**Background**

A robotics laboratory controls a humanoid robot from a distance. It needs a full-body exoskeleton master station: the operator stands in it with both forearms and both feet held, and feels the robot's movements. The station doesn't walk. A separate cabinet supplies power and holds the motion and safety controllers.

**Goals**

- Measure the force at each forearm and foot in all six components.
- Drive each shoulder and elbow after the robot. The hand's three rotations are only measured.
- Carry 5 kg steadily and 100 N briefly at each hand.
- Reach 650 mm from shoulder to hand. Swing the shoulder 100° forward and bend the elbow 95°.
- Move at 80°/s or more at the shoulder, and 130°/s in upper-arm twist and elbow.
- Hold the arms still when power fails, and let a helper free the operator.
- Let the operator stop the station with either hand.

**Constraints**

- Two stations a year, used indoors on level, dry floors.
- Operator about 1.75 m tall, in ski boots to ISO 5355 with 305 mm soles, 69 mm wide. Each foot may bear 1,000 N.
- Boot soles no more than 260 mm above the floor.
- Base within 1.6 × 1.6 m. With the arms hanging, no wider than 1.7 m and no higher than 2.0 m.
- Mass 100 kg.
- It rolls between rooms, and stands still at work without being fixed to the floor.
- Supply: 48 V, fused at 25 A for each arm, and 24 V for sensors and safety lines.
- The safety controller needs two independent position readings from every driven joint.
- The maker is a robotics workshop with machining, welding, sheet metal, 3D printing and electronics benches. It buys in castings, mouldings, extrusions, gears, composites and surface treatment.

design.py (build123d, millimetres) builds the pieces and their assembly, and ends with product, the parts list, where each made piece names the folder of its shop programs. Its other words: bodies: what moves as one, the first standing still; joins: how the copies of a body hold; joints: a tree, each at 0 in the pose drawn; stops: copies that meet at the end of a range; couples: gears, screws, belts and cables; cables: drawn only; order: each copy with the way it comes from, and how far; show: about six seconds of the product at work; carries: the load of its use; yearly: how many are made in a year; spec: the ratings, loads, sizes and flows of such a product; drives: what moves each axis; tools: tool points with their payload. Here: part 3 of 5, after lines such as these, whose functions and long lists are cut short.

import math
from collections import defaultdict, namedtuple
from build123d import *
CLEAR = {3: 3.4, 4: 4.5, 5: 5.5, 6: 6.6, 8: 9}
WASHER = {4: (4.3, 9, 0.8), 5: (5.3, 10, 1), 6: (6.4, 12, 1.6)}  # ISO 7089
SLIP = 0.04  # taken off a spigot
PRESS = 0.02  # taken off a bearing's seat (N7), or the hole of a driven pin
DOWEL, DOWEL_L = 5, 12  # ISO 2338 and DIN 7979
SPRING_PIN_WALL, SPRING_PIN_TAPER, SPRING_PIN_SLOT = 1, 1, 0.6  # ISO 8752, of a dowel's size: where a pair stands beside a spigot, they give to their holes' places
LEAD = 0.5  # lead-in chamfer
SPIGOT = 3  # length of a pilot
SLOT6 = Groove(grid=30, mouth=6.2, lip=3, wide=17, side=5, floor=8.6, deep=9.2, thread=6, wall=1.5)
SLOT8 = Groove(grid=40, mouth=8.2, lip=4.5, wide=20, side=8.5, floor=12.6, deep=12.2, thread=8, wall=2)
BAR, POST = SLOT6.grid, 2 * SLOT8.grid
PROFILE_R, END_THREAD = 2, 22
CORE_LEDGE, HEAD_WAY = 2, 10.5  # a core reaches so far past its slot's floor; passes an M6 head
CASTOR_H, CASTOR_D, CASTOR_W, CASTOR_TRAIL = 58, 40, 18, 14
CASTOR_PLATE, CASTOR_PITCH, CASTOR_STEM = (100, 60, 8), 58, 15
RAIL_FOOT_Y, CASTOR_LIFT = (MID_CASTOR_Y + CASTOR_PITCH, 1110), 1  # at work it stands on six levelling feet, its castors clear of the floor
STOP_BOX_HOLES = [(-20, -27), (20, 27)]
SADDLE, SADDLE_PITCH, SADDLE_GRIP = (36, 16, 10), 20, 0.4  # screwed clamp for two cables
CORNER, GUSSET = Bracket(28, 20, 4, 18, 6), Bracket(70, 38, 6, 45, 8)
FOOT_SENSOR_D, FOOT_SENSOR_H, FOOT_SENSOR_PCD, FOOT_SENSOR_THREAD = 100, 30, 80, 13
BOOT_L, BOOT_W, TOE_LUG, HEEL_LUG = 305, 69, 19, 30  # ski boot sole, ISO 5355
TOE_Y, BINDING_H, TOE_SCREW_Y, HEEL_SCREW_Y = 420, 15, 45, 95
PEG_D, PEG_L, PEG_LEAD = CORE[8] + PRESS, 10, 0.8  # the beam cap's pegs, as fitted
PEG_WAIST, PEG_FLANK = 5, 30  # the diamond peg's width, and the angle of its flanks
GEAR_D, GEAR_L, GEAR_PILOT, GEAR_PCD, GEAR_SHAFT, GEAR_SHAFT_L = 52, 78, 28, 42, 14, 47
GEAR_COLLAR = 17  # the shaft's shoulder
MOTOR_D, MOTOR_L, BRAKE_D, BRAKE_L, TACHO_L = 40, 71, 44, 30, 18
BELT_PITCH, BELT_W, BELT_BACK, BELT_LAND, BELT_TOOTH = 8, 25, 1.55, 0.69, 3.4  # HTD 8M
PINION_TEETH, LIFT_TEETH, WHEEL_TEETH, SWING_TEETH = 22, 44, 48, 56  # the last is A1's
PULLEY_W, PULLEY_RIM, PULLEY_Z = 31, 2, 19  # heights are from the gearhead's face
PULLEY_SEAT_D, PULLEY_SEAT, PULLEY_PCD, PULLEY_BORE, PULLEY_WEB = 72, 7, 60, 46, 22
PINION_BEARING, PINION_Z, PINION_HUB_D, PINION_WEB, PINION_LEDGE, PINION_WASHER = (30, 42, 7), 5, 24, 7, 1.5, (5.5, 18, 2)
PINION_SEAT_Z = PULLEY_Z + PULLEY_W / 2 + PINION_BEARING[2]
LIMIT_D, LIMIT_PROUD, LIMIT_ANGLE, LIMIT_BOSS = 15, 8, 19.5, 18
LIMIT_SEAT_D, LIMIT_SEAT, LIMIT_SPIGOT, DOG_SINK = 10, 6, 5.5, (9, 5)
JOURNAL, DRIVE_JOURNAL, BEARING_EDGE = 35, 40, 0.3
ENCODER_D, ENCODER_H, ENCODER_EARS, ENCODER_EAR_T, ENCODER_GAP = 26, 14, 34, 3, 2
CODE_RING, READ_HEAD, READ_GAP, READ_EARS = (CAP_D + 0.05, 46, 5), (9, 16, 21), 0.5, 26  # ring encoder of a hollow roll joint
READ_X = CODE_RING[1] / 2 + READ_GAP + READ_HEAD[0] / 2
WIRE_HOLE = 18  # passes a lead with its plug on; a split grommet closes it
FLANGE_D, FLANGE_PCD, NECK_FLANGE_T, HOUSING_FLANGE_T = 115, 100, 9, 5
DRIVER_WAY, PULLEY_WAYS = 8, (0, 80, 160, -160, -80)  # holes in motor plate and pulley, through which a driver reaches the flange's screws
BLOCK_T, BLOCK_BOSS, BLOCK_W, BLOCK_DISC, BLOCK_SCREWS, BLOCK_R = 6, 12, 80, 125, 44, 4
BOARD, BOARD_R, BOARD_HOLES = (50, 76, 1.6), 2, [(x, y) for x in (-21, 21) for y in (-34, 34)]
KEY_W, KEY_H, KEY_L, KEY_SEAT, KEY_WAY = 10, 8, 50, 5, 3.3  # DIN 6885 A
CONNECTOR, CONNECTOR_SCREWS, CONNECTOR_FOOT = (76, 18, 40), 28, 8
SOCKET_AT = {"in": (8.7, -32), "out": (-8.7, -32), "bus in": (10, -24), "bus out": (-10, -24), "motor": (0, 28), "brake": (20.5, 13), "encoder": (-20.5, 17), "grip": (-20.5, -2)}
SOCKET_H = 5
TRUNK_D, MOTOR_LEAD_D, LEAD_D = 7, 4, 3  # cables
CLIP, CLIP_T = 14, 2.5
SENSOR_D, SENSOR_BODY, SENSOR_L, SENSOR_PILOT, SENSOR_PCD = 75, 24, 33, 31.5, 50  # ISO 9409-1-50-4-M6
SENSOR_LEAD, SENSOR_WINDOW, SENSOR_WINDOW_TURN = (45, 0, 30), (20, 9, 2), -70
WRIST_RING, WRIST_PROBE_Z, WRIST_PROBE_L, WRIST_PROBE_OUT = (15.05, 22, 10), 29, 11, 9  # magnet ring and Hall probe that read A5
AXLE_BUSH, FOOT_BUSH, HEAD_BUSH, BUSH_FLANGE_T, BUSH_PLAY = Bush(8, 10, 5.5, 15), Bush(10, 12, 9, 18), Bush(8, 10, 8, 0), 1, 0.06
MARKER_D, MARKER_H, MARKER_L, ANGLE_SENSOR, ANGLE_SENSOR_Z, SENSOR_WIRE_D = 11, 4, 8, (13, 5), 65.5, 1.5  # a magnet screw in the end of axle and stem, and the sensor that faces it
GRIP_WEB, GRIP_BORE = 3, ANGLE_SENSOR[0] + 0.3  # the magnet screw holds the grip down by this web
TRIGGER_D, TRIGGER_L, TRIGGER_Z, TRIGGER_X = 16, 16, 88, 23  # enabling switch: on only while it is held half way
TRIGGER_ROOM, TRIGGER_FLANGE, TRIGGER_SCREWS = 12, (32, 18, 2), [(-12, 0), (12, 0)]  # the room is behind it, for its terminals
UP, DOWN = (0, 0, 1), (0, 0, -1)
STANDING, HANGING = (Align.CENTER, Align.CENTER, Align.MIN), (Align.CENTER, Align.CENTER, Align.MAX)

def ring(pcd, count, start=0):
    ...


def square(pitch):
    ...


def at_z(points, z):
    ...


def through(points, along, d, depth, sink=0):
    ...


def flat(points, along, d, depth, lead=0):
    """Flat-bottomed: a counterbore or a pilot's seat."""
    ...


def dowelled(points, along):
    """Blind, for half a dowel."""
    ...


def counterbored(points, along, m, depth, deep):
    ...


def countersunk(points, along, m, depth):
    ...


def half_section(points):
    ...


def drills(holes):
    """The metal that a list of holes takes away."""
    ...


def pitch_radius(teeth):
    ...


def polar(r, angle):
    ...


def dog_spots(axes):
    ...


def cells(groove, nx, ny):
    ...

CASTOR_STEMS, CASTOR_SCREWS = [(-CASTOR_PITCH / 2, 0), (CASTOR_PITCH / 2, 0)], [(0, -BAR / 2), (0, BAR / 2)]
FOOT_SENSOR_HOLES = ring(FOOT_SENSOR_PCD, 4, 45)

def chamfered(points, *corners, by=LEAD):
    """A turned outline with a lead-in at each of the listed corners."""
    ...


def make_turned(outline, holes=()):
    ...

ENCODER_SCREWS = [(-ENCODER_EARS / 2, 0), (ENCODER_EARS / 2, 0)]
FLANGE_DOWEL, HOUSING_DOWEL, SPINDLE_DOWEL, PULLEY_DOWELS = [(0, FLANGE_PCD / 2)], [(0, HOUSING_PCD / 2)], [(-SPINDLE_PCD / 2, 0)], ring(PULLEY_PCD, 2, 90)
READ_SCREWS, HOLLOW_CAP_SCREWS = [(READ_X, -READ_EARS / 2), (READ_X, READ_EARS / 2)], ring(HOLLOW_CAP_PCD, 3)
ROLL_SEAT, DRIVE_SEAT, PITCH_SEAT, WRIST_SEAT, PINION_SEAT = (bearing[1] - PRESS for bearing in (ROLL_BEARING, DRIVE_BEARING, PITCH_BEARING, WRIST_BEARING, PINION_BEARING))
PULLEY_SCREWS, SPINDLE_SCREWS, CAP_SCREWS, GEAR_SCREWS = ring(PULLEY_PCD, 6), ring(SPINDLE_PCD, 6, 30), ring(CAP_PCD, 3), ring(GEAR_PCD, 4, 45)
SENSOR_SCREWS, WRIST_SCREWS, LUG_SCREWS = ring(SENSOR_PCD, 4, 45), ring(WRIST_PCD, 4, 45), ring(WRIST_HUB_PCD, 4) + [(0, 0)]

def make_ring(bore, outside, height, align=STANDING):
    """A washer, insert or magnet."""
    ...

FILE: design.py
def make_nut(bore, flats, height):
    with BuildPart() as nut:
        with BuildSketch():
            RegularPolygon(flats / 2, 6, major_radius=False)
            Circle(bore / 2, mode=Mode.SUBTRACT)
        extrude(amount=height)
    return nut.part


def make_dowel(d, length, pull=0):
    """pull: the thread in its end, by which it is drawn out of a blind hole."""
    r = (d + 0.01) / 2  # m6
    return make_turned(chamfered([(0, 0), (r, 0), (r, length), (0, length)], 1, 2), flat([(0, 0, length)], DOWN, pull, 2 * pull) if pull else ())


def make_spring_pin():
    """As fitted: it is 5.5 across when free. The slot looks along x, the line of its load."""
    with BuildPart() as pin:
        Cylinder(DOWEL / 2, DOWEL_L, align=STANDING)
        chamfer(pin.edges().filter_by(GeomType.CIRCLE), SPRING_PIN_TAPER, LEAD)
        Cylinder(DOWEL / 2 - SPRING_PIN_WALL, DOWEL_L, align=STANDING, mode=Mode.SUBTRACT)
        Box(DOWEL, SPRING_PIN_SLOT, DOWEL_L, align=(Align.MIN, Align.CENTER, Align.MIN), mode=Mode.SUBTRACT)
    return pin.part


def make_key():
    with BuildPart() as key:
        with BuildSketch():
            SlotOverall(KEY_L, KEY_W)
        extrude(amount=KEY_H)
    return key.part


SlotNut = namedtuple("SlotNut", "thread long wide thick edge neck rib end ball out")
NUT6, NUT8 = SlotNut(6, 17, 10.6, 5, 3.2, 5.9, 0.9, 6, 3, 1.2), SlotNut(8, 22, 13.5, 6.4, 4, 7.8, 1.2, 8, 3.5, 1.3)


def make_slot_nut(n):
    half = [(n.neck / 2, n.rib), (n.neck / 2, 0), (n.wide / 2, 0), (n.wide / 2, -n.edge), (n.wide / 2 - n.thick + n.edge, -n.thick)]
    with BuildPart() as nut:
        with BuildSketch(Plane.YZ.offset(-n.end)):
            Polygon(*[(-y, z) for y, z in half], *half[::-1], align=None)
        extrude(amount=n.long)
        with Locations((n.long - n.end - n.ball / 2 - 0.6, 0, n.ball / 2 - n.thick - n.out)):
            Sphere(n.ball / 2)
        Cylinder(n.thread / 2, 4 * n.thick, mode=Mode.SUBTRACT)
    return nut.part


def make_bracket(b):
    """Legs along +x and +z, with a rib at each side."""
    with BuildPart() as bracket:
        with BuildSketch(Plane.XZ):
            Polygon((0, 0), (b.leg, 0), (b.leg, b.t), (b.t, b.leg), (0, b.leg), align=None)
        extrude(amount=b.wide / 2, both=True)
        with Locations((b.t, 0, b.t)):
            Box(b.leg, b.wide - b.t - 1, b.leg, align=(Align.MIN, Align.CENTER, Align.MIN), mode=Mode.SUBTRACT)
        add(drills(through([(b.hole, 0, 0)], UP, CLEAR[b.thread], b.t) + through([(0, 0, b.hole)], (1, 0, 0), CLEAR[b.thread], b.t)), mode=Mode.SUBTRACT)
    return bracket.part


def make_inner_ring(bearing):
    bore, outside, wide = bearing
    land = (bore + 0.32 * (outside - bore)) / 2
    return make_turned(chamfered([(bore / 2, 0), (land, 0), (land, wide), (bore / 2, wide)], 0, 3, by=BEARING_EDGE))


def make_outer_ring(bearing):
    """Drawn in one with its balls and seals"""
    bore, outside, wide = bearing
    lip, land = (bore + 0.32 * (outside - bore)) / 2 + 0.05, (outside - 0.32 * (outside - bore)) / 2
    return make_turned(chamfered([(lip, 0.3), (land, 0.3), (land, 0), (outside / 2, 0), (outside / 2, wide), (land, wide), (land, wide - 0.3), (lip, wide - 0.3)], 3, 4, by=BEARING_EDGE))


MOTOR_END = -GEAR_L - MOTOR_L
BRAKE_END = MOTOR_END - BRAKE_L
TAIL_END = BRAKE_END - TACHO_L


def make_gearhead():
    r, way = GEAR_D / 2, GEAR_COLLAR / 2 + 0.05
    return make_turned([(way, 3), (GEAR_PILOT / 2, 3), (GEAR_PILOT / 2, 0), (r - 0.5, 0), (r, -0.5), (r, -13), (r - 0.6, -13.5), (r, -14), (r, 10 - GEAR_L), (r - 0.6, 9.5 - GEAR_L), (r, 9 - GEAR_L),
                        (r, 1 - GEAR_L), (r - 1, -GEAR_L), (6, -GEAR_L), (6, 4 - GEAR_L), (r - 5, 4 - GEAR_L), (r - 5, -14), (way, -14)], flat(at_z(GEAR_SCREWS, 0), DOWN, 5, 11))


def make_gearhead_output():
    """Shaft, key and three planet stages, drawn in one and without teeth"""
    drum, low = GEAR_D / 2 - 5.5, 6 - GEAR_L
    stages = [p for k in (1, 2) for p in ((drum, -14 - 19 * k + 1), (8, -14 - 19 * k + 1), (8, -14 - 19 * k - 1), (drum, -14 - 19 * k - 1))]
    with BuildPart() as output:
        revolve(half_section([(0, GEAR_SHAFT_L), (GEAR_SHAFT / 2 - 0.5, GEAR_SHAFT_L), (GEAR_SHAFT / 2, GEAR_SHAFT_L - 0.5), (GEAR_SHAFT / 2, PINION_Z), (GEAR_COLLAR / 2, PINION_Z),
                              (GEAR_COLLAR / 2, -14.1), (drum, -14.1), *stages, (drum, low), (5.2, low), (5.2, low + 12), (0, low + 12)]), axis=Axis.Z)
        with BuildSketch(Plane.YZ.offset(3 - GEAR_SHAFT / 2)):
            with Locations((0, GEAR_SHAFT_L - 18)):
                SlotOverall(30, 5, rotation=90)
        extrude(amount=-5)
        add(drills(flat([(0, 0, GEAR_SHAFT_L)], DOWN, 5, 12.5)), mode=Mode.SUBTRACT)  # centre hole DIN 332 D M5
    return output.part


def make_motor_stator():
    r = MOTOR_D / 2
    return make_turned([(3.05, -GEAR_L), (r, -GEAR_L), (r, MOTOR_END), (3.05, MOTOR_END), (3.05, MOTOR_END + 7), (9.5, MOTOR_END + 7), (9.5, -GEAR_L - 7), (3.05, -GEAR_L - 7)])


def make_motor_rotor():
    """Sun pinion, magnet, brake disc and the shaft's end in the encoder."""
    return make_turned([(0, 17 - GEAR_L), (5, 17 - GEAR_L), (5, 5 - GEAR_L), (3, 5 - GEAR_L), (3, -GEAR_L - 7.1), (9, -GEAR_L - 7.1), (9, MOTOR_END + 7.1), (3, MOTOR_END + 7.1),
                        (3, MOTOR_END - 3), (16, MOTOR_END - 3), (16, MOTOR_END - 7), (3, MOTOR_END - 7), (3, TAIL_END + 4), (0, TAIL_END + 4)])


def make_motor_brake():
    r = BRAKE_D / 2
    return make_turned([(17, MOTOR_END), (r - 1, MOTOR_END), (r, MOTOR_END - 1), (r, BRAKE_END + 1), (r - 1, BRAKE_END), (3.5, BRAKE_END), (3.5, MOTOR_END - 7.1), (17, MOTOR_END - 7.1)])


def make_motor_encoder():
    with BuildPart() as case:
        with BuildSketch(Plane.XY.offset(TAIL_END)):
            Circle(16)
            RectangleRounded(23, 26, 2, align=(Align.MAX, Align.CENTER))
        extrude(amount=TACHO_L)
        with Locations((0, 0, BRAKE_END)):
            Cylinder(3.5, TACHO_L - 3, align=HANGING, mode=Mode.SUBTRACT)
    return case.part


def toothed_rim(teeth, flanges=(0, PULLEY_W - PULLEY_RIM)):
    """A flanged HTD 8M rim, from z = 0."""
    tips = pitch_radius(teeth) - BELT_LAND
    with BuildPart() as rim:
        with BuildSketch():
            Circle(tips)
            with PolarLocations(tips - 0.9, teeth):
                Circle(2.7, mode=Mode.SUBTRACT)
        extrude(amount=PULLEY_W)
        with Locations(*[(0, 0, z) for z in flanges]):
            Cylinder(round(tips + 3.1), PULLEY_RIM, align=STANDING)
    return rim.part


DOG_THREAD, LIFT_AXES, WHEEL_AXES, SWING_AXES = PULLEY_W - 2 * LIMIT_SEAT, ["A2"], ["A3", "A4"], ["A1"]


def make_pulley(teeth, bore, dish, axes, ways=()):
    """One that has ways for a driver serves either way up, and is dished and has seats for the dogs in both faces."""
    dogs = dog_spots(axes)
    seats = flat(at_z(dogs, 0), UP, LIMIT_SEAT_D, LIMIT_SEAT) + flat(at_z(dogs, PULLEY_W), DOWN, LIMIT_SEAT_D, LIMIT_SEAT) * bool(ways)
    with BuildPart() as pulley:
        add(toothed_rim(teeth))
        with BuildSketch(Plane.XY.offset(PULLEY_W)):  # the flange is a ring, rolled on
            Circle(pitch_radius(teeth) - 5)
            Circle(pitch_radius(teeth) - 5.6, mode=Mode.SUBTRACT)
        extrude(amount=-0.6, mode=Mode.SUBTRACT)
        for z in (0, PULLEY_W - dish[2])[:1 + bool(ways)]:
            with BuildSketch(Plane.XY.offset(z)):
                Circle(dish[1] / 2)
                Circle(dish[0] / 2, mode=Mode.SUBTRACT)
                with Locations(*dogs):
                    Circle(LIMIT_BOSS / 2, mode=Mode.SUBTRACT)
            extrude(amount=dish[2], mode=Mode.SUBTRACT)
        add(drills(through([(0, 0, 0)], UP, bore, PULLEY_W) + flat([(0, 0, 0)], UP, PULLEY_SEAT_D, PULLEY_SEAT, LEAD)
                   + counterbored(at_z(PULLEY_SCREWS, PULLEY_W), DOWN, 6, PULLEY_W, PULLEY_W - PULLEY_WEB) + dowelled(at_z(PULLEY_DOWELS, PULLEY_SEAT), UP)
                   + seats + flat(at_z(dogs, LIMIT_SEAT), UP, 5, DOG_THREAD)
                   + through(at_z([polar(FLANGE_PCD / 2, angle) for angle in ways], 0), UP, DRIVER_WAY, PULLEY_W)), mode=Mode.SUBTRACT)
    return pulley.part


def make_motor_pulley():
    """z = 0 is the gearhead's face. It has no inner flange, and so slides into the belt."""
    top = PULLEY_Z + PULLEY_W
    with BuildPart() as pulley:
        with Locations((0, 0, PULLEY_Z)):
            add(toothed_rim(PINION_TEETH, [PULLEY_W - PULLEY_RIM]))
        add(drills(flat([(0, 0, PULLEY_Z)], UP, PINION_SEAT, PINION_SEAT_Z - PULLEY_Z, LEAD) + flat([(0, 0, PULLEY_Z)], UP, PINION_BEARING[1] - 2 * PINION_LEDGE, PULLEY_W - PINION_WEB)
                   + flat([(0, 0, top)], DOWN, PINION_WASHER[1] + 1, PINION_WASHER[2])), mode=Mode.SUBTRACT)
        with Locations((0, 0, PINION_Z)):
            Cylinder(PINION_HUB_D / 2, top - PINION_WEB - PINION_Z, align=STANDING)
        with BuildSketch():
            Circle((GEAR_SHAFT + SLIP) / 2)
            Rectangle(GEAR_SHAFT / 2 + 2.3, 5.04, align=(Align.MAX, Align.CENTER))
        extrude(amount=top, mode=Mode.SUBTRACT)
    return pulley.part


def belt_runs(wheels):
    """The straight runs on the +y side, over wheels (x, y, pitch radius): the outward normal's angle for each."""
    return [math.atan2(y2 - y1, x2 - x1) + math.acos((r1 - r2) / math.hypot(x2 - x1, y2 - y1)) for (x1, y1, r1), (x2, y2, r2) in zip(wheels, wheels[1:])]


def belt_loop(wheels, out):
    """The area inside the line that lies out beyond the pitch line."""
    angles = [math.pi, *belt_runs(wheels), 0]
    with BuildSketch() as area:
        with BuildLine():
            for s in (-1, 1):
                def on(k, a):
                    return wheels[k][0] + (wheels[k][2] + out) * math.cos(a), s * (wheels[k][1] + (wheels[k][2] + out) * math.sin(a))
                for k, (a, b) in enumerate(zip(angles, angles[1:])):
                    ThreePointArc(on(k, a), on(k, (a + b) / 2), on(k, b))
                    if k + 1 < len(wheels):
                        Line(on(k, b), on(k + 1, b))
        make_face()
    return area.sketch


def make_belt(teeth, centres):
    """The teeth that lie in the pulleys aren't drawn"""
    wheels = [(0, 0, pitch_radius(teeth)), (centres, 0, pitch_radius(PINION_TEETH))]
    (run,), tooth = belt_runs(wheels), 2.55
    sunk = BELT_LAND + BELT_TOOTH - tooth
    start, end = (Vector(x + (r - sunk) * math.cos(run), (r - sunk) * math.sin(run)) for x, _, r in wheels)
    skip = [math.sqrt(2 * r * BELT_TOOTH) + 1 for _, _, r in wheels]
    count = int(((end - start).length - sum(skip)) / BELT_PITCH) + 1
    spots = [start + (end - start).normalized() * (skip[0] + k * BELT_PITCH) for k in range(count)]
    with BuildPart() as belt:
        with BuildSketch():
            add(belt_loop(wheels, BELT_BACK))
            add(belt_loop(wheels, -BELT_LAND), mode=Mode.SUBTRACT)
            with Locations(*[(p.X, s * p.Y) for p in spots for s in (-1, 1)]):
                Circle(tooth)
        extrude(amount=BELT_W / 2, both=True)
    return belt.part

def make_joint_encoder():
    with BuildPart() as encoder:
        with BuildSketch():
            SlotCenterToCenter(ENCODER_EARS, 7)
            with Locations(*ENCODER_SCREWS):
                Circle(1.6, mode=Mode.SUBTRACT)
        extrude(amount=ENCODER_EAR_T)
        Cylinder(ENCODER_D / 2, ENCODER_H, align=STANDING)
    return encoder.part


def make_read_head():
    """About the joint's axis, on the neck's floor."""
    with BuildPart() as head:
        with BuildSketch():
            with Locations((READ_X, 0)):
                SlotCenterToCenter(READ_EARS, 7, rotation=90)
            with Locations(*READ_SCREWS):
                Circle(1.6, mode=Mode.SUBTRACT)
        extrude(amount=ENCODER_EAR_T)
        with Locations((READ_X, 0, 0)):
            Box(*READ_HEAD, align=STANDING)
    return head.part


CONNECTOR_HOLES = [(0, -CONNECTOR_SCREWS / 2), (0, CONNECTOR_SCREWS / 2)]


def make_connector_block():
    """A row of six plugs on a foot, which stands on z = 0."""
    long, wide, high = CONNECTOR
    with BuildPart() as block:
        Box(BLOCK_BOSS, long, CONNECTOR_FOOT, align=STANDING)
        with Locations((BLOCK_BOSS / 2 - 1, 0, CONNECTOR_FOOT / 2)):
            Box(wide - BLOCK_BOSS / 2, long, high - 10, align=(Align.MIN, Align.CENTER, Align.MIN))
        with Locations((wide / 2 + 2, 0, high - 10)):
            with GridLocations(0, long / 6, 1, 6):
                Box(9, long / 6 - 3, 14, align=STANDING)
        add(drills(through(at_z(CONNECTOR_HOLES, 0), UP, CLEAR[4], CONNECTOR_FOOT)), mode=Mode.SUBTRACT)
    return block.part


def make_wrist_sensor():
    """x points down, where its lead leaves."""
    with BuildPart() as sensor:
        revolve(half_section(chamfered([(0, -SPIGOT), ((SENSOR_PILOT - SLIP) / 2, -SPIGOT), ((SENSOR_PILOT - SLIP) / 2, 0), (SENSOR_D / 2, 0), (SENSOR_D / 2, SENSOR_BODY), (0, SENSOR_BODY)], 1, 3, 4)), axis=Axis.Z)
        add(drills(flat(at_z(SENSOR_SCREWS, 0), UP, 6, 9)), mode=Mode.SUBTRACT)
        with BuildSketch(Plane.YZ.offset(SENSOR_D / 2).rotated((0, 0, SENSOR_WINDOW_TURN))):  # the lamp's window
            with Locations((0, SENSOR_BODY / 3)):
                RectangleRounded(*SENSOR_WINDOW)
        extrude(amount=-SENSOR_WINDOW[2], mode=Mode.SUBTRACT)
        with Locations((0, 0, 2 * SENSOR_BODY / 3)):  # the seam of its case
            add(make_ring(SENSOR_D - 1.2, SENSOR_D + 1, 0.8), mode=Mode.SUBTRACT)
    return sensor.part


def make_sensor_plug():
    """A right-angle plug on the sensor's rim."""
    x, _, z = SENSOR_LEAD
    with BuildPart() as plug:
        with Locations((SENSOR_D / 2, 0, SENSOR_BODY / 2)):
            Box(x - SENSOR_D / 2, 10, 12, align=(Align.MIN, Align.CENTER, Align.CENTER))
        with Locations((x, 0, z)):
            Cylinder(5.5, z - SENSOR_BODY / 2 + 7, align=HANGING)
    return plug.part


def make_wrist_sensor_flange():
    r = SENSOR_D / 2 - 1.5
    return make_turned(chamfered([(0, SENSOR_BODY), (r - 6, SENSOR_BODY), (r - 6, SENSOR_BODY + 1), (r, SENSOR_BODY + 1), (r, SENSOR_L), (SENSOR_PILOT / 2, SENSOR_L), (SENSOR_PILOT / 2, SENSOR_L - 4), (0, SENSOR_L - 4)], 4, 5),
                       flat(at_z(WRIST_SCREWS, SENSOR_L), DOWN, 5, 8))


def make_foot_sensor():
    r, h = FOOT_SENSOR_D / 2, FOOT_SENSOR_H
    return make_turned([(0, 0), (r, 0), (r, h / 2), (r - 2, h / 2), (r - 2, h / 2 + 1), (r, h / 2 + 1), (r, h), (0, h)],
                       flat(at_z(FOOT_SENSOR_HOLES, 0), UP, 8, FOOT_SENSOR_THREAD) + flat(at_z(FOOT_SENSOR_HOLES, h), DOWN, 8, FOOT_SENSOR_THREAD))


def make_bush(b):
    """As pressed in, from z = 0 up; a flange lies under it."""
    bore, outside, top = (b.bore + BUSH_PLAY) / 2, (b.outside + PRESS) / 2, b.long - BUSH_FLANGE_T * bool(b.flange)
    foot = [(bore, -BUSH_FLANGE_T), (b.flange / 2, -BUSH_FLANGE_T), (b.flange / 2, 0)] if b.flange else [(bore, 0)]
    return make_turned(chamfered([(outside, top), (bore, top), *foot, (outside, 0)], 0))


def make_magnet_screw():
    with BuildPart() as screw:
        with BuildSketch():
            RegularPolygon(4, 6, major_radius=False)
        extrude(amount=MARKER_H)
        Cylinder(MARKER_D / 2, 1, align=STANDING)
        Cylinder(2.5, MARKER_L, align=HANGING)
    return screw.part


def make_grip_plug():
    r = (GRIP_BORE + PRESS) / 2
    return make_turned([(0, 0), (r - 1, 0), (r - 1, -6), (r - 0.4, -6), (r, -5), (r, 0), (r + 1.2, 0), (r, 1), (0, 1)])


def make_trigger():
    long, wide, thick = TRIGGER_FLANGE
    with BuildPart() as switch:
        with BuildSketch():
            SlotOverall(long, wide)
            with Locations(*TRIGGER_SCREWS):
                Circle(1.6, mode=Mode.SUBTRACT)
        extrude(amount=thick)
        revolve(half_section([(0, -TRIGGER_L), (TRIGGER_D / 2, -TRIGGER_L), (TRIGGER_D / 2, thick), (7, thick), (7, 7), (5.5, 9), (0, 9)]), axis=Axis.Z)
        with Locations(*at_z(square(7), -TRIGGER_L)):  # solder tags
            Box(2.8, 0.5, 5, align=HANGING)
    return switch.part


def make_castor_stem():
    return make_turned([(0, CASTOR_STEM), (4, CASTOR_STEM), (4, 0), (9, 0), (9, -4), (14, -6), (14, -8), (3.5, -8), (3.5, -14.2), (6, -14.2), (6, -16), (0, -16)])


AXLE_AT = (-CASTOR_TRAIL, 0, CASTOR_D / 2 + CASTOR_LIFT - CASTOR_H)


def make_castor_fork():
    with BuildPart() as fork:
        with BuildSketch(Plane.XZ):
            Polygon((-15, -12), (AXLE_AT[0] - 7, AXLE_AT[2]), (AXLE_AT[0] - 3, AXLE_AT[2] - 6), (AXLE_AT[0] + 6, AXLE_AT[2] - 4), (14, -12), align=None)
        extrude(amount=CASTOR_W / 2 + 3, both=True)
        with Locations((0, 0, -14)):
            Box(80, CASTOR_W + 2, 40, align=HANGING, mode=Mode.SUBTRACT)
            Cylinder(15, 5.95, align=STANDING)
        Cylinder(3.55, 30, mode=Mode.SUBTRACT)
        with Locations(Location(AXLE_AT, (90, 0, 0))):
            Cylinder(3, CASTOR_W + 11)
    return fork.part


def make_castor_wheel():
    with BuildPart() as wheel:
        with Locations(Location(AXLE_AT, (90, 0, 0))):
            Cylinder(CASTOR_D / 2, CASTOR_W)
        fillet(wheel.edges().filter_by(GeomType.CIRCLE), 3)
        with Locations(Location(AXLE_AT, (90, 0, 0))):
            Cylinder(6, CASTOR_W + 1.6)
            Cylinder(3.05, 2 * CASTOR_W, mode=Mode.SUBTRACT)
    return wheel.part


LEVELLING_FOOT_M = 8  # thread diameter, M
LEVELLING_FOOT_PITCH = 1.25  # thread pitch
LEVELLING_FOOT_STUD = 60  # length of thread above the hexagon
LEVELLING_FOOT_D = 40  # base diameter
LEVELLING_FOOT_H = 21  # height from the floor to the hexagon's top
LEVELLING_FOOT_RIM = 3.6  # height of the base's rim
LEVELLING_FOOT_AF = 10  # hexagon for the spanner, across flats
LEVELLING_FOOT_HEX = 5  # height of the hexagon
LEVELLING_FOOT_BALL = 12  # ball diameter
LEVELLING_FOOT_PAD = 0  # thickness of the rubber pad under the base, 0 for none


def make_levelling_foot_stud():
    ball = LEVELLING_FOOT_PAD + 3 + LEVELLING_FOOT_BALL / 2 - LEVELLING_FOOT_H
    with BuildPart() as stud:
        Cylinder(LEVELLING_FOOT_M / 2, LEVELLING_FOOT_STUD, align=(Align.CENTER, Align.CENTER, Align.MIN))
        chamfer(stud.edges().sort_by(Axis.Z)[-1], LEVELLING_FOOT_PITCH * 0.6)
        with BuildSketch():
            RegularPolygon(LEVELLING_FOOT_AF / 2, 6, major_radius=False)
        extrude(amount=-LEVELLING_FOOT_HEX)
        with Locations((0, 0, ball)):
            Sphere(LEVELLING_FOOT_BALL / 2)
            Cylinder(LEVELLING_FOOT_BALL * 0.29, -LEVELLING_FOOT_HEX - ball, align=(Align.CENTER, Align.CENTER, Align.MIN))
    return stud.part


def make_levelling_foot_base():
    floor = -LEVELLING_FOOT_H
    ball = floor + LEVELLING_FOOT_PAD + 3 + LEVELLING_FOOT_BALL / 2
    top = ball + LEVELLING_FOOT_BALL * 0.24  # the socket closes over the ball and holds it
    with BuildPart() as base:
        with BuildSketch(Plane.XZ):
            with BuildLine():
                Polyline((0, floor + LEVELLING_FOOT_PAD), (LEVELLING_FOOT_D / 2, floor + LEVELLING_FOOT_PAD), (LEVELLING_FOOT_D / 2, floor + LEVELLING_FOOT_PAD + LEVELLING_FOOT_RIM), (LEVELLING_FOOT_BALL * 0.85, top - LEVELLING_FOOT_BALL * 0.2), (LEVELLING_FOOT_BALL * 0.72, top), (0, top), close=True)
            make_face()
        revolve(axis=Axis.Z)
        fillet(base.edges().filter_by(GeomType.CIRCLE).group_by(SortBy.RADIUS)[-1].sort_by(Axis.Z)[-1], LEVELLING_FOOT_RIM * 0.4)
        if LEVELLING_FOOT_PAD:  # the rubber pad, set in a little from the rim
            with Locations((0, 0, floor)):
                Cylinder(LEVELLING_FOOT_D / 2 - 1, LEVELLING_FOOT_PAD, align=(Align.CENTER, Align.CENTER, Align.MIN))
        with Locations((0, 0, ball)):
            Sphere(LEVELLING_FOOT_BALL / 2 + 0.1, mode=Mode.SUBTRACT)
    return base.part


EYE_BOLT_D = 12  # thread, major diameter
EYE_BOLT_PITCH = 1.75  # thread pitch
EYE_BOLT_L = 20.5  # thread length below the collar
EYE_BOLT_COLLAR = 30  # collar diameter
EYE_BOLT_E = 10  # collar height
EYE_BOLT_OUTER = 54  # ring, outer diameter
EYE_BOLT_INNER = 30  # ring, inner diameter
EYE_BOLT_H = 53  # from the seat to the ring's top


def make_eye_bolt_bolt():
    wire = (EYE_BOLT_OUTER - EYE_BOLT_INNER) / 2
    middle = EYE_BOLT_H - EYE_BOLT_OUTER / 2
    with BuildPart() as bolt:
        Cylinder(EYE_BOLT_D / 2, EYE_BOLT_L, align=(Align.CENTER, Align.CENTER, Align.MAX))
        chamfer(bolt.faces().sort_by(Axis.Z)[0].edges(), EYE_BOLT_PITCH * 0.6)
        # the collar rises as a cone into the ring
        Cylinder(EYE_BOLT_COLLAR / 2, 0.45 * EYE_BOLT_E, align=(Align.CENTER, Align.CENTER, Align.MIN))
        with Locations((0, 0, 0.45 * EYE_BOLT_E)):
            Cone(0.49 * EYE_BOLT_COLLAR, 0.28 * wire, 0.55 * EYE_BOLT_E, align=(Align.CENTER, Align.CENTER, Align.MIN))
        with Locations(Location((0, 0, middle), (90, 0, 0))):
            Torus(EYE_BOLT_OUTER / 2 - wire / 2, wire / 2)
    return bolt.part


STOP_BOX, STOP_BASE_H, STOP_BOX_H, STOP_WALL = 68, 27, 53, 2.5


def make_stop_base():
    with BuildPart() as base:
        with BuildSketch():
            RectangleRounded(STOP_BOX, STOP_BOX, 5)
        extrude(amount=STOP_BASE_H)
        with BuildSketch(Plane.XY.offset(STOP_WALL)):
            RectangleRounded(STOP_BOX - 2 * STOP_WALL, STOP_BOX - 2 * STOP_WALL, 3.75)
        extrude(amount=STOP_BASE_H, mode=Mode.SUBTRACT)
        add(drills(through([(s * x, y, 0) for x, y in STOP_BOX_HOLES for s in (-1, 1)], UP, CLEAR[4], STOP_WALL)
                   + through([(0, STOP_BOX / 2, STOP_BASE_H / 2)], (0, -1, 0), 20.4, STOP_WALL)), mode=Mode.SUBTRACT)
    return base.part


def make_stop_lid():
    with BuildPart() as lid:
        with BuildSketch(Plane.XY.offset(STOP_BASE_H)):
            RectangleRounded(STOP_BOX, STOP_BOX, 5)
        extrude(amount=STOP_BOX_H - STOP_BASE_H)
        fillet(lid.edges().group_by(Axis.Z)[-1], 2)
        with BuildSketch(Plane.XY.offset(STOP_BASE_H)):
            RectangleRounded(STOP_BOX - 2 * STOP_WALL, STOP_BOX - 2 * STOP_WALL, 3.75)
        extrude(amount=STOP_BOX_H - STOP_BASE_H - STOP_WALL, mode=Mode.SUBTRACT)
        with Locations((0, 0, STOP_BOX_H)):
            Cylinder(11.1, 4 * STOP_WALL, mode=Mode.SUBTRACT)
            with Locations(*square(STOP_BOX - 13)):
                Cylinder(3, 3, mode=Mode.SUBTRACT)
    return lid.part


def make_stop_collar():
    z = STOP_BOX_H
    return make_turned([(0, z - 10), (11, z - 10), (11, z - 9), (14.5, z - 9), (14.5, z - STOP_WALL), (11, z - STOP_WALL), (11, z), (14.75, z), (14.75, z + 10.3), (14.05, z + 11),
                        (9.15, z + 11), (9.15, z + 5), (0, z + 5)])


def make_stop_button():
    with BuildPart() as head:
        with Locations((0, 0, STOP_BOX_H + 39)):
            Cylinder(20, 19, align=HANGING)
        fillet(head.edges().group_by(Axis.Z)[-1], 9.5)
        fillet(head.edges().group_by(Axis.Z)[0], 1.5)
        with Locations((0, 0, STOP_BOX_H + 10.2)):
            Cylinder(9, 26, align=STANDING)
    return head.part


def make_gland():
    with BuildPart() as gland:
        revolve(half_section([(TRUNK_D / 2, -6), (9.6, -6), (10.22, -4), (10.22, 0), (11.5, 0), (11.5, 19), (9, 24), (TRUNK_D / 2, 24)]), axis=Axis.Z)
        with Locations((0, 0, 0), (0, 0, 9)):
            add(make_nut(21, 24, 6))
    return gland.part


GLAND_THREAD, GLAND_H, GLAND_NUT = 8, 21, (12, 18, 5)


def make_panel_gland():
    """Body, seal and dome nut drawn in one"""
    with BuildPart() as gland:
        revolve(half_section([(TRUNK_D / 2, -GLAND_THREAD), (6, -GLAND_THREAD), (6, 5), (7.2, 5), (7.2, GLAND_H - 5), (4.7, GLAND_H), (TRUNK_D / 2, GLAND_H)]), axis=Axis.Z)
        for z, high in ((0, 4), (5, 8)):
            with Locations((0, 0, z)):
                add(make_nut(11, 15, high))
    return gland.part


def make_saddle():
    """The two cables run along x."""
    with BuildPart() as saddle:
        with BuildSketch(Plane.YZ):
            Rectangle(SADDLE[0], SADDLE[2], align=(Align.CENTER, Align.MIN))
            with Locations(*[(s * SADDLE_PITCH / 2, 0) for s in (-1, 1)]):
                SlotOverall(2 * (TRUNK_D - SADDLE_GRIP), TRUNK_D, rotation=90, mode=Mode.SUBTRACT)
        extrude(amount=SADDLE[1] / 2, both=True)
        add(drills(through([(0, 0, 0)], UP, 8.4, SADDLE[2])), mode=Mode.SUBTRACT)
    return saddle.part


def make_clip(d):
    """Stuck down at z = 0; the cable runs along x."""
    with BuildPart() as clip:
        Box(CLIP, CLIP, CLIP_T, align=STANDING)
        with BuildSketch(Plane.YZ):
            with Locations((0, CLIP_T + d / 2 + 0.5)):
                Circle(d / 2 + 1.4)
                Circle(d / 2 + 0.1, mode=Mode.SUBTRACT)
        extrude(amount=CLIP / 4, both=True)
    return clip.part


def make_grommet(d):
    """Split, to go round a lead that has its plug on; the slit isn't drawn"""
    r = WIRE_HOLE / 2 + 0.02
    return make_turned([(d / 2, -6), (r - 0.5, -6), (r, -5), (r, 0), (r + 1, 0), (r + 1, 1.5), (r - 2, 3), (d / 2, 3)])


TIE_W, TIE_T, TIE_X = 3.6, 1.2, (MOTOR_D + TRUNK_D) / 2


def make_cable_tie():
    """Round a motor and the trunk that lies on it at +x."""
    wheels = [(0, 0, MOTOR_D / 2), (TIE_X, 0, TRUNK_D / 2)]
    with BuildPart() as tie:
        extrude(belt_loop(wheels, TIE_T), amount=TIE_W / 2, both=True)
        with Locations((-MOTOR_D / 2 - 2, 0, 0)):
            Box(5, 6, 6)
        extrude(belt_loop(wheels, 0), amount=TIE_W, both=True, mode=Mode.SUBTRACT)
    return tie.part


def make_wrist_probe():
    with BuildPart() as probe:
        revolve(half_section([(0, -WRIST_PROBE_L), (4, -WRIST_PROBE_L), (4, WRIST_PROBE_OUT), (0, WRIST_PROBE_OUT)]), axis=Axis.Z)
        with Locations(*[(0, s * 4, WRIST_PROBE_OUT) for s in (-1, 1)]):  # the flats, by which it is clocked
            Box(8, 2, 4, align=HANGING, mode=Mode.SUBTRACT)
    return probe.part


# Every rail comes from the cabinet, so every inlet is male, and the live leads end in sockets; M12, IEC 61076-2-101 and -111
Coding = namedtuple("Coding", "spots pin rib")  # the pins' places and size; a rib in the shroud, or else a groove
CODINGS = {"Signal": Coding(ring(5.5, 7, 116) + [(0, 0)], 0.8, True), "Stop": Coding(ring(5, 4, 45) + [(0, 0)], 1, False),
           "Sensor": Coding(ring(6.3, 9, 110) + ring(2.4, 3, 90), 0.6, True), "Power": Coding(ring(5.3, 4, 45), 1.5, True)}  # no lead fits an inlet of another kind
INLET_MATE, INLET_THREAD, INLET_BORE, INLET_CORE = 12, 16, 10, 8.4  # threads for the lead's nut and the panel; the shroud's outside and inside
INLET_FLANGE, INLET_FACE, INLET_TAIL, INLET_DEEP = (20, 4), 14, 15, 9.5
INLET_PIN_L, INLET_CUP, INLET_KEY, INLET_NUT = 6.5, 4, 0.9, (INLET_THREAD, 19, 3)


def make_inlet_shell():
    (flange, thick), bore = INLET_FLANGE, INLET_BORE / 2
    return make_turned(chamfered([(bore, -INLET_TAIL), (INLET_THREAD / 2, -INLET_TAIL), (INLET_THREAD / 2, 0), (flange / 2, 0), (flange / 2, thick),
                                  (INLET_MATE / 2, thick), (INLET_MATE / 2, INLET_FACE), (bore, INLET_FACE)], 1, 4, 6))


def make_inlet_insert(coding):
    """The coding's rib or groove is only indicated"""
    with BuildPart() as insert:
        with Locations((0, 0, INLET_FACE)):
            Cylinder(INLET_BORE / 2 - 0.03, INLET_TAIL + INLET_FACE, align=HANGING)
            Cylinder(INLET_CORE / 2, INLET_DEEP, align=HANGING, mode=Mode.SUBTRACT)
        with Locations((0, INLET_CORE / 2, INLET_FACE)):
            Box(INLET_KEY, INLET_KEY, INLET_DEEP, align=HANGING, mode=Mode.ADD if coding.rib else Mode.SUBTRACT)
        with Locations(*at_z(coding.spots, INLET_FACE - INLET_DEEP)):
            Cylinder(coding.pin / 2 + 0.23, INLET_TAIL + INLET_FACE, align=HANGING, mode=Mode.SUBTRACT)
    return insert.part


def make_inlet_pins(coding):
    floor, tail = INLET_FACE - INLET_DEEP, -INLET_TAIL - INLET_CUP
    with BuildPart() as pins:
        with Locations(*at_z(coding.spots, tail)):
            Cylinder(coding.pin / 2, floor + INLET_PIN_L - tail, align=STANDING)
            Cylinder(coding.pin / 2 + 0.2, floor - tail, align=STANDING)
            Cylinder(coding.pin / 2, INLET_CUP - 1, align=STANDING, mode=Mode.SUBTRACT)  # solder cups
    return pins.part


def make_beam_cap():
    """The round peg locates it. The diamond peg only keeps it from turning, and is free along the line between the cores."""
    pegs, point = cells(SLOT8, 2, 1), PEG_WAIST / 2 / math.tan(math.radians(PEG_FLANK))
    with BuildPart() as cap:
        with Locations(*pegs):
            Cylinder(PEG_D / 2, PEG_L, align=HANGING)
        chamfer(cap.edges().group_by(Axis.Z)[0], PEG_LEAD)
        with BuildSketch():
            with Locations(pegs[1]):
                Circle(PEG_D)
                Polygon((PEG_WAIST / 2, 0), (0, point), (-PEG_WAIST / 2, 0), (0, -point), mode=Mode.SUBTRACT)
        extrude(amount=-PEG_L, mode=Mode.SUBTRACT)
        with BuildSketch():
            RectangleRounded(POST, SLOT8.grid, PROFILE_R)
        extrude(amount=4)
        with Locations(*at_z(pegs, 4)):
            Cylinder(3, 2, align=HANGING, mode=Mode.SUBTRACT)
    return cap.part


def lofted(rows):
    """A smooth body along y through rows (y, half width, bottom, top)."""
    with BuildPart() as body:
        for y, half, low, high in rows:
            with BuildSketch(Plane.XZ.offset(-y)):
                with Locations((0, (low + high) / 2)):
                    RectangleRounded(2 * half, high - low, 0.42 * min(2 * half, high - low))
        loft()
    return body.part


def sleeve(rows):
    """A smooth upright body through rows (z, y, half width, half length)."""
    with BuildPart() as body:
        for z, y, half, long in rows:
            with BuildSketch(Plane.XY.offset(z)):
                with Locations((0, y)):
                    Ellipse(half, long)
        loft()
    return body.part


def binding_screws(y):
    return [(x, y, BINDING_H) for x, _ in cells(SLOT8, 2, 1)]


def make_toe_binding():
    """The boot's toe is at y = 0. Drawn in one with the riser plate that it is screwed on"""
    with BuildPart() as toe:
        add(lofted([(-95, 17, 2, 24), (-65, 25, 2, 42), (-25, 34, 2, 53), (12, 42, 2, 54)]))
        with BuildSketch():
            Polygon((-21, -97), (21, -97), (33, -10), (33, 70), (-33, 70), (-33, -10), align=None)
        extrude(amount=BINDING_H)
        with Locations((0, 0, BINDING_H)):
            Box(BOOT_W, 100, TOE_LUG, align=(Align.CENTER, Align.MIN, Align.MIN), mode=Mode.SUBTRACT)
        with Locations(Location((0, -80, 22), (55, 0, 0))):  # release screw, and its slot
            Cylinder(7, 14, align=STANDING)
            with Locations((0, 0, 14)):
                Box(14, 1.6, 3, rotation=(0, 0, 40), mode=Mode.SUBTRACT)
        with BuildSketch(Plane((0, -25, 50.5), x_dir=(1, 0, 0), z_dir=(0, -0.16, 1))):  # the window of the release scale
            Polygon((-10, 18), (-2, -24), (2, -24), (10, 18), align=None)
        extrude(amount=8, mode=Mode.SUBTRACT)
        add(drills(countersunk(binding_screws(TOE_SCREW_Y), DOWN, 8, BINDING_H)), mode=Mode.SUBTRACT)
    return toe.part


def make_heel_binding():
    """The boot's heel is at y = 0. Drawn in one with the riser plate that it is screwed on"""
    with BuildPart() as heel:
        add(lofted([(-8, 40, 2, 72), (20, 35, 2, 84), (55, 28, 2, 78), (78, 20, 2, 52)]))
        with Locations((0, 31, 0)):
            Box(66, 162, BINDING_H, align=STANDING)
        with BuildSketch(Plane.YZ):  # the lever
            Polygon((25, 60), (70, 45), (118, 100), (108, 116), (70, 108), align=None)
        extrude(amount=9, both=True)
        with Locations((0, 0, BINDING_H)):
            Box(BOOT_W, 100, HEEL_LUG, align=(Align.CENTER, Align.MAX, Align.MIN), mode=Mode.SUBTRACT)
        add(drills(countersunk(binding_screws(HEEL_SCREW_Y), DOWN, 8, BINDING_H)), mode=Mode.SUBTRACT)
    return heel.part


def make_boot(side):
    """The toe is at y = 0; the buckles are on the side (1 or -1) along x."""
    with BuildPart() as boot:
        with BuildSketch():
            with Locations((0, BOOT_L / 2)):
                RectangleRounded(BOOT_W, BOOT_L, 24)
        extrude(amount=TOE_LUG)
        with BuildSketch():
            with Locations((0, BOOT_L - 40)):
                RectangleRounded(BOOT_W, 80, 24)
        extrude(amount=HEEL_LUG)
        add(lofted([(14, 26, 12, 42), (32, 42, 9, 60), (75, 53, 8, 76), (125, 55, 8, 102), (175, 53, 8, 132), (235, 47, 8, 130), (272, 40, 10, 110), (288, 27, 16, 84)]))
        add(sleeve([(62, 216, 43, 62), (130, 210, 53, 73), (190, 198, 58, 73), (242, 187, 63, 76), (262, 183, 65, 77)]))
        add(sleeve([(158, 204, 60, 78), (208, 194, 64, 79)]))  # cuff strap
        add(lofted([(66, 55, 14, 77), (88, 58, 14, 86)]))  # toe strap
        add(lofted([(122, 58, 14, 104), (144, 58, 14, 119)]))  # instep strap
        with Locations((side * 54, 77, 52), (side * 55, 133, 72), (side * 60, 182, 182), (side * 61, 174, 229)):
            Box(14, 18, 42, rotation=(0, -side * 8, 0))
        with Locations(Location((-side * 34, 132, 184), (10, 0, -side * 38))):  # the strap's tab
            Box(56, 10, 60)
            with Locations((0, -5, 0)):  # its screw
                Cylinder(5, 3, rotation=(90, 0, 0))
        with Locations((0, 214, 100)):  # the rivets on which the cuff hinges
            Cylinder(10, 106, rotation=(0, 90, 0))
        with BuildSketch(Plane((0, 103, 91), x_dir=(1, 0, 0), z_dir=(0, -0.55, 1))):  # the plate on the instep
            Ellipse(30, 19)
        extrude(amount=6, both=True)
        add(sleeve([(40, 205, 30, 52), (130, 208, 40, 58), (268, 182, 56, 67)]), mode=Mode.SUBTRACT)
    return boot.part


# ================================================================ where each copy lies, what it moves with, and when it goes on
places, bodies = defaultdict(list), defaultdict(list, frame=[])
joins, joints, couples, stops, drives, tools, cables, carried, loads = [], [], [], [], [], [], [], [], []
X, Y, Z = Vector(1, 0, 0), Vector(0, 1, 0), Vector(0, 0, 1)
SCREW_NAMES = {"ISO4762": "Cap screw", "ISO7380": "Button screw", "ISO10642": "Countersunk screw", "ISO4026": "Set screw", "TAPPING": "Tapping screw"}
screws = {}


def seat(origin, z=Z, x=None):
    return Plane(origin, x_dir=x, z_dir=z).location


def turned_by(place, way):
    return Vector(way).transform(Matrix(place.wrapped.Transformation()), is_direction=True)


def latest(piece):
    return f"{piece}-{len(places[piece])}"


def listed(v):
    return [round(c, 5) for c in v]


class Bench:
    """A list of assembly steps. The right arm is laid out as a left one and mirrored here; its pieces are symmetric about their own xz plane."""

    def __init__(self, side=1, body="frame"):
        self.side, self.body, self.steps = side, body, []

    def aside(self, body=None):
        return Bench(self.side, body or self.body)

    def seen(self, v):
        return Vector(self.side * v.X, v.Y, v.Z)

    def point(self, place, at=(0, 0, 0)):
        return listed(self.seen((place * Pos(at)).position))

    def way(self, place, way=Z):
        return listed(self.seen(turned_by(place, way)))

    def lay(self, piece, place, body=None):
        places[piece].append(seat(self.point(place), self.way(place), self.way(place, X)))
        bodies[body or self.body].append(latest(piece))
        return latest(piece)

    def step(self, names, place, way, travel):
        self.steps.append({"put": names, "from": self.way(place, way), "travel": travel})
        return names

    def put(self, piece, place, way=Z, travel=60, body=None):
        """One copy, which comes from way in its own coordinates."""
        return self.step([self.lay(piece, place, body)], place, way, travel)[0]

    def screw(self, place, points, way, m, length, kind="ISO4762", body=None, further=2):
        """Screws whose heads bear at points and look toward way. Every screw in the arms goes in with medium thread lock."""
        piece = f"{SCREW_NAMES[kind]} {'M' * (kind != 'TAPPING')}{m}x{length}"
        screws[piece] = (kind, m, length)
        return self.step([self.lay(piece, place * seat(p, way), body) for p in points], place, way, length + further)

    def sideways(self, place, move):
        """What the last step put on comes in from the side first."""
        step = self.steps[-1]
        step["path"] = [listed(Vector(step.pop("from")) * step.pop("travel")), listed(Vector(self.way(place, move.normalized())) * move.length)]

    def washed(self, place, points, way, m, length, kind="ISO4762", body=None):
        """Screws on washers, which lie at points."""
        self.step([self.lay(f"Washer M{m}", place * seat(p, way), body) for p in points], place, way, 10)
        return self.screw(place, [Vector(p) + way * WASHER[m][2] for p in points], way, m, length, kind, body)

    def dowel(self, place, into, body=None, piece="Dowel"):
        """place: the dowel's middle."""
        joins.append([self.put(piece, place * Pos(0, 0, -DOWEL_L / 2), Z, 30, body), into, "press"])

    def pin(self, piece, place, into, way=Z):
        name = self.put(piece, place, way, 20)
        joins.append([name, into, "press"])
        return name

    def grommet(self, piece, place, into):
        joins.append([self.put(piece, place, Z, 10), into, "press"])

    def bearing(self, name, place, way, housing, inner_body, travel=30):
        rings = self.step([self.lay(name + " outer ring", place), self.lay(name + " inner ring", place, inner_body)], place, way, travel)
        joins.append([rings[0], housing, "press"])
        return rings[1]

    def mount(self, other, name, place, way, travel):
        self.steps.append({"group": name, "steps": other.steps})
        self.step(["@" + name], place, way, travel)

    def via(self, place, at, way):
        """A point of a cable on this bench's body, and its direction there."""
        return [self.body, self.point(place, at), self.way(place, Vector(way).normalized())]

    def plug(self, board, socket, way):
        """A cable's end in a socket of a driver board; way is 1 where it leaves and -1 where it arrives."""
        x, y = SOCKET_AT[socket]
        return self.via(board, (self.side * x, y, BOARD[2] + SOCKET_H), Z * way)

    def clip(self, piece, d, place, on, abreast=((0, 0),)):
        """An adhesive clip, and a point in it for each lead that it holds."""
        joins.append([self.put(piece, place, Z, 15), on, "glue"])
        return [self.via(place, (0, y, CLIP_T + d / 2 + 0.5 + z), X) for y, z in abreast]

    def saddle(self, place):
        """A cable clamp, without its screw, and a point in it for each of its two cables."""
        self.put("Cable clamp", place, Z, 15)
        return [self.via(place, (0, s * SADDLE_PITCH / 2, (TRUNK_D - SADDLE_GRIP) / 2), X) for s in (-1, 1)]

    def hinge(self, name, on, moves, place, axis, span=None, **more):
        joint = {"name": name, "type": "hinge", "on": on, "moves": moves, "at": self.point(place), "axis": [self.side * c for c in self.way(place, axis)], **more}
        joints.append(joint | ({"range": list(span)} if span else {}))


def cable(d, *through, finish="black rubber"):
    cables.append({"d": d, "finish": finish, "through": list(through)})


def to_panel(lead, socket=None):
    """The last stretch of a cable: through its gland to its socket."""
    return floor.via(glands[lead], (0, 0, GLAND_H), -Z), floor.via(glands[lead], (0, 0, -GLAND_THREAD), -Z), floor.via(sockets[socket or lead], (0, 0, -INLET_TAIL), Z)


class Bar:
    """A profile, which goes on with the slot nuts that were slid into it."""

    def __init__(self, bench, piece, shape, place, way, travel=80, nuts=True):
        self.shape, self.place, self.nuts = shape, place, []
        self.own = bench.aside() if nuts else bench
        self.name = self.own.put(piece, place, way, travel)
        if nuts:
            self.own.step(self.nuts, place, Z, shape.length + 20)
            bench.mount(self.own, self.name + " with nuts", place, way, travel)

    def nut(self, place, points, way):
        """Nuts under the face that looks toward way, at points on it."""
        groove = self.shape.groove
        for p in points:
            at, out = (place * Pos(p)).position, turned_by(place, way)
            self.nuts.append(self.own.lay(f"Slot nut M{groove.thread}", seat(at - out * groove.lip, out, turned_by(self.place, Z))))


def bolt_to(bench, bar, place, points, way, thick, length, kind="ISO4762", further=2):
    """Screws through a piece of that thickness into slot nuts."""
    bar.nut(place, points, way)
    return bench.screw(place, [Vector(p) + Vector(way) * thick for p in points], way, bar.shape.groove.thread, length, kind, further=further)


def clamp_to(bench, bar, place):
    """A cable clamp over a profile's slot; returns its two cables' points."""
    pair = bench.saddle(place)
    bolt_to(bench, bar, place, [(0, 0, 0)], Z, SADDLE[2], 20)
    return pair


def corner_bracket(bench, at, x, z, under_x, under_z):
    """Without under_x, that leg is screwed down later."""
    place = seat(at, z, x)
    bench.put("Corner bracket", place, (1, 0, 1), 20)
    if under_x:
        bolt_to(bench, under_x, place, [(CORNER.hole, 0, 0)], Z, CORNER.t, 12, further=60)
    bolt_to(bench, under_z, place, [(0, 0, CORNER.hole)], X, CORNER.t, 12, further=60)
    return place


WORLD, SIDES = Location(), {"left": 1, "right": -1}
PANEL_SOCKETS = {"stop": "Stop", "left power": "Power", "left bus": "Signal", "right bus": "Signal", "right power": "Power",
                 "right foot": "Sensor", "left foot": "Sensor", "left wrist": "Sensor", "right wrist": "Sensor"}
TRIO = ring(3.6, 3, 210)  # the leads of the enabling switch, the gimbal and the probe, in one clip
HEAD_SEAT = 1.5 * BAR - SLOT6.floor / 2 - CORE_LEDGE  # how deep a screw's head lies in a 30 x 60 profile
RED, BROWN = "#7a2a22 plastic", "#4a3024 plastic"


def lay_castor(bench, bar, place, swivel, foot):
    """place: the plate's underside, with the castor toward +x; without a swivel angle the plate carries a foot only."""
    bench.put("Castor plate", place, -Z, 20)
    bolt_to(bench, bar, place, at_z(CASTOR_SCREWS, CASTOR_PLATE[2]), -Z, CASTOR_PLATE[2], 16)
    if swivel is not None:
        stem, name = place * Pos(CASTOR_STEMS[1]) * Rot(0, 0, swivel), f"castor {len(places['Castor stem']) + 1}"
        bench.step([bench.lay("Castor stem", stem), bench.lay("Castor fork", stem, name + " fork"), bench.lay("Castor wheel", stem, name + " wheel")], stem, -Z, 20)
        bench.hinge(name + " swivel", "frame", name + " fork", stem, Z)
        bench.hinge(name + " roll", name + " fork", name + " wheel", stem * Pos(AXLE_AT), Y)
    if foot:
        stand, own = place * Pos(*CASTOR_STEMS[0], -CASTOR_H), bench.aside()
        stud = stand * Pos(0, 0, LEVELLING_FOOT_H)
        foot_name, _ = own.step([own.lay("Levelling foot stud", stud), own.lay("Levelling foot base", stud)], stand, Z, 60)  # the base tilts on its ball
        own.put("Lock nut", stand * Pos(0, 0, CASTOR_H - 4), Z, 20)
        bench.mount(own, foot_name + " with nut", stand, -Z, 30)


def lay_stop(bench, name, box):
    """An emergency stop station on a tapped plate; returns the first stretch of its lead."""
    case, entry = bench.put("Stop box base", box), box * seat((0, STOP_BOX / 2, STOP_BASE_H / 2), Y, X)
    bench.screw(box, at_z(STOP_BOX_HOLES, STOP_WALL), Z, 4, 8)
    joins.append([bench.put("Cable gland", entry, Z, 20), case, "press"])  # it clicks in behind the wall; the barbs aren't drawn
    bench.step([bench.lay("Stop box lid", box), bench.lay("Stop collar", box), bench.lay("Stop button", box, name + " button")], box, Z, 40)
    joints.append({"name": name, "type": "slide", "on": "frame", "moves": name + " button", "at": bench.point(box, (0, 0, STOP_BOX_H)), "axis": bench.way(box, -Z), "range": [0, 5]})
    return [bench.via(entry, (0, STOP_BASE_H / 2 + 10 - STOP_BOX_H, -STOP_BOX / 2), Y), bench.via(entry, (0, 0, -6), Z), bench.via(entry, (0, 0, 24), Z)]
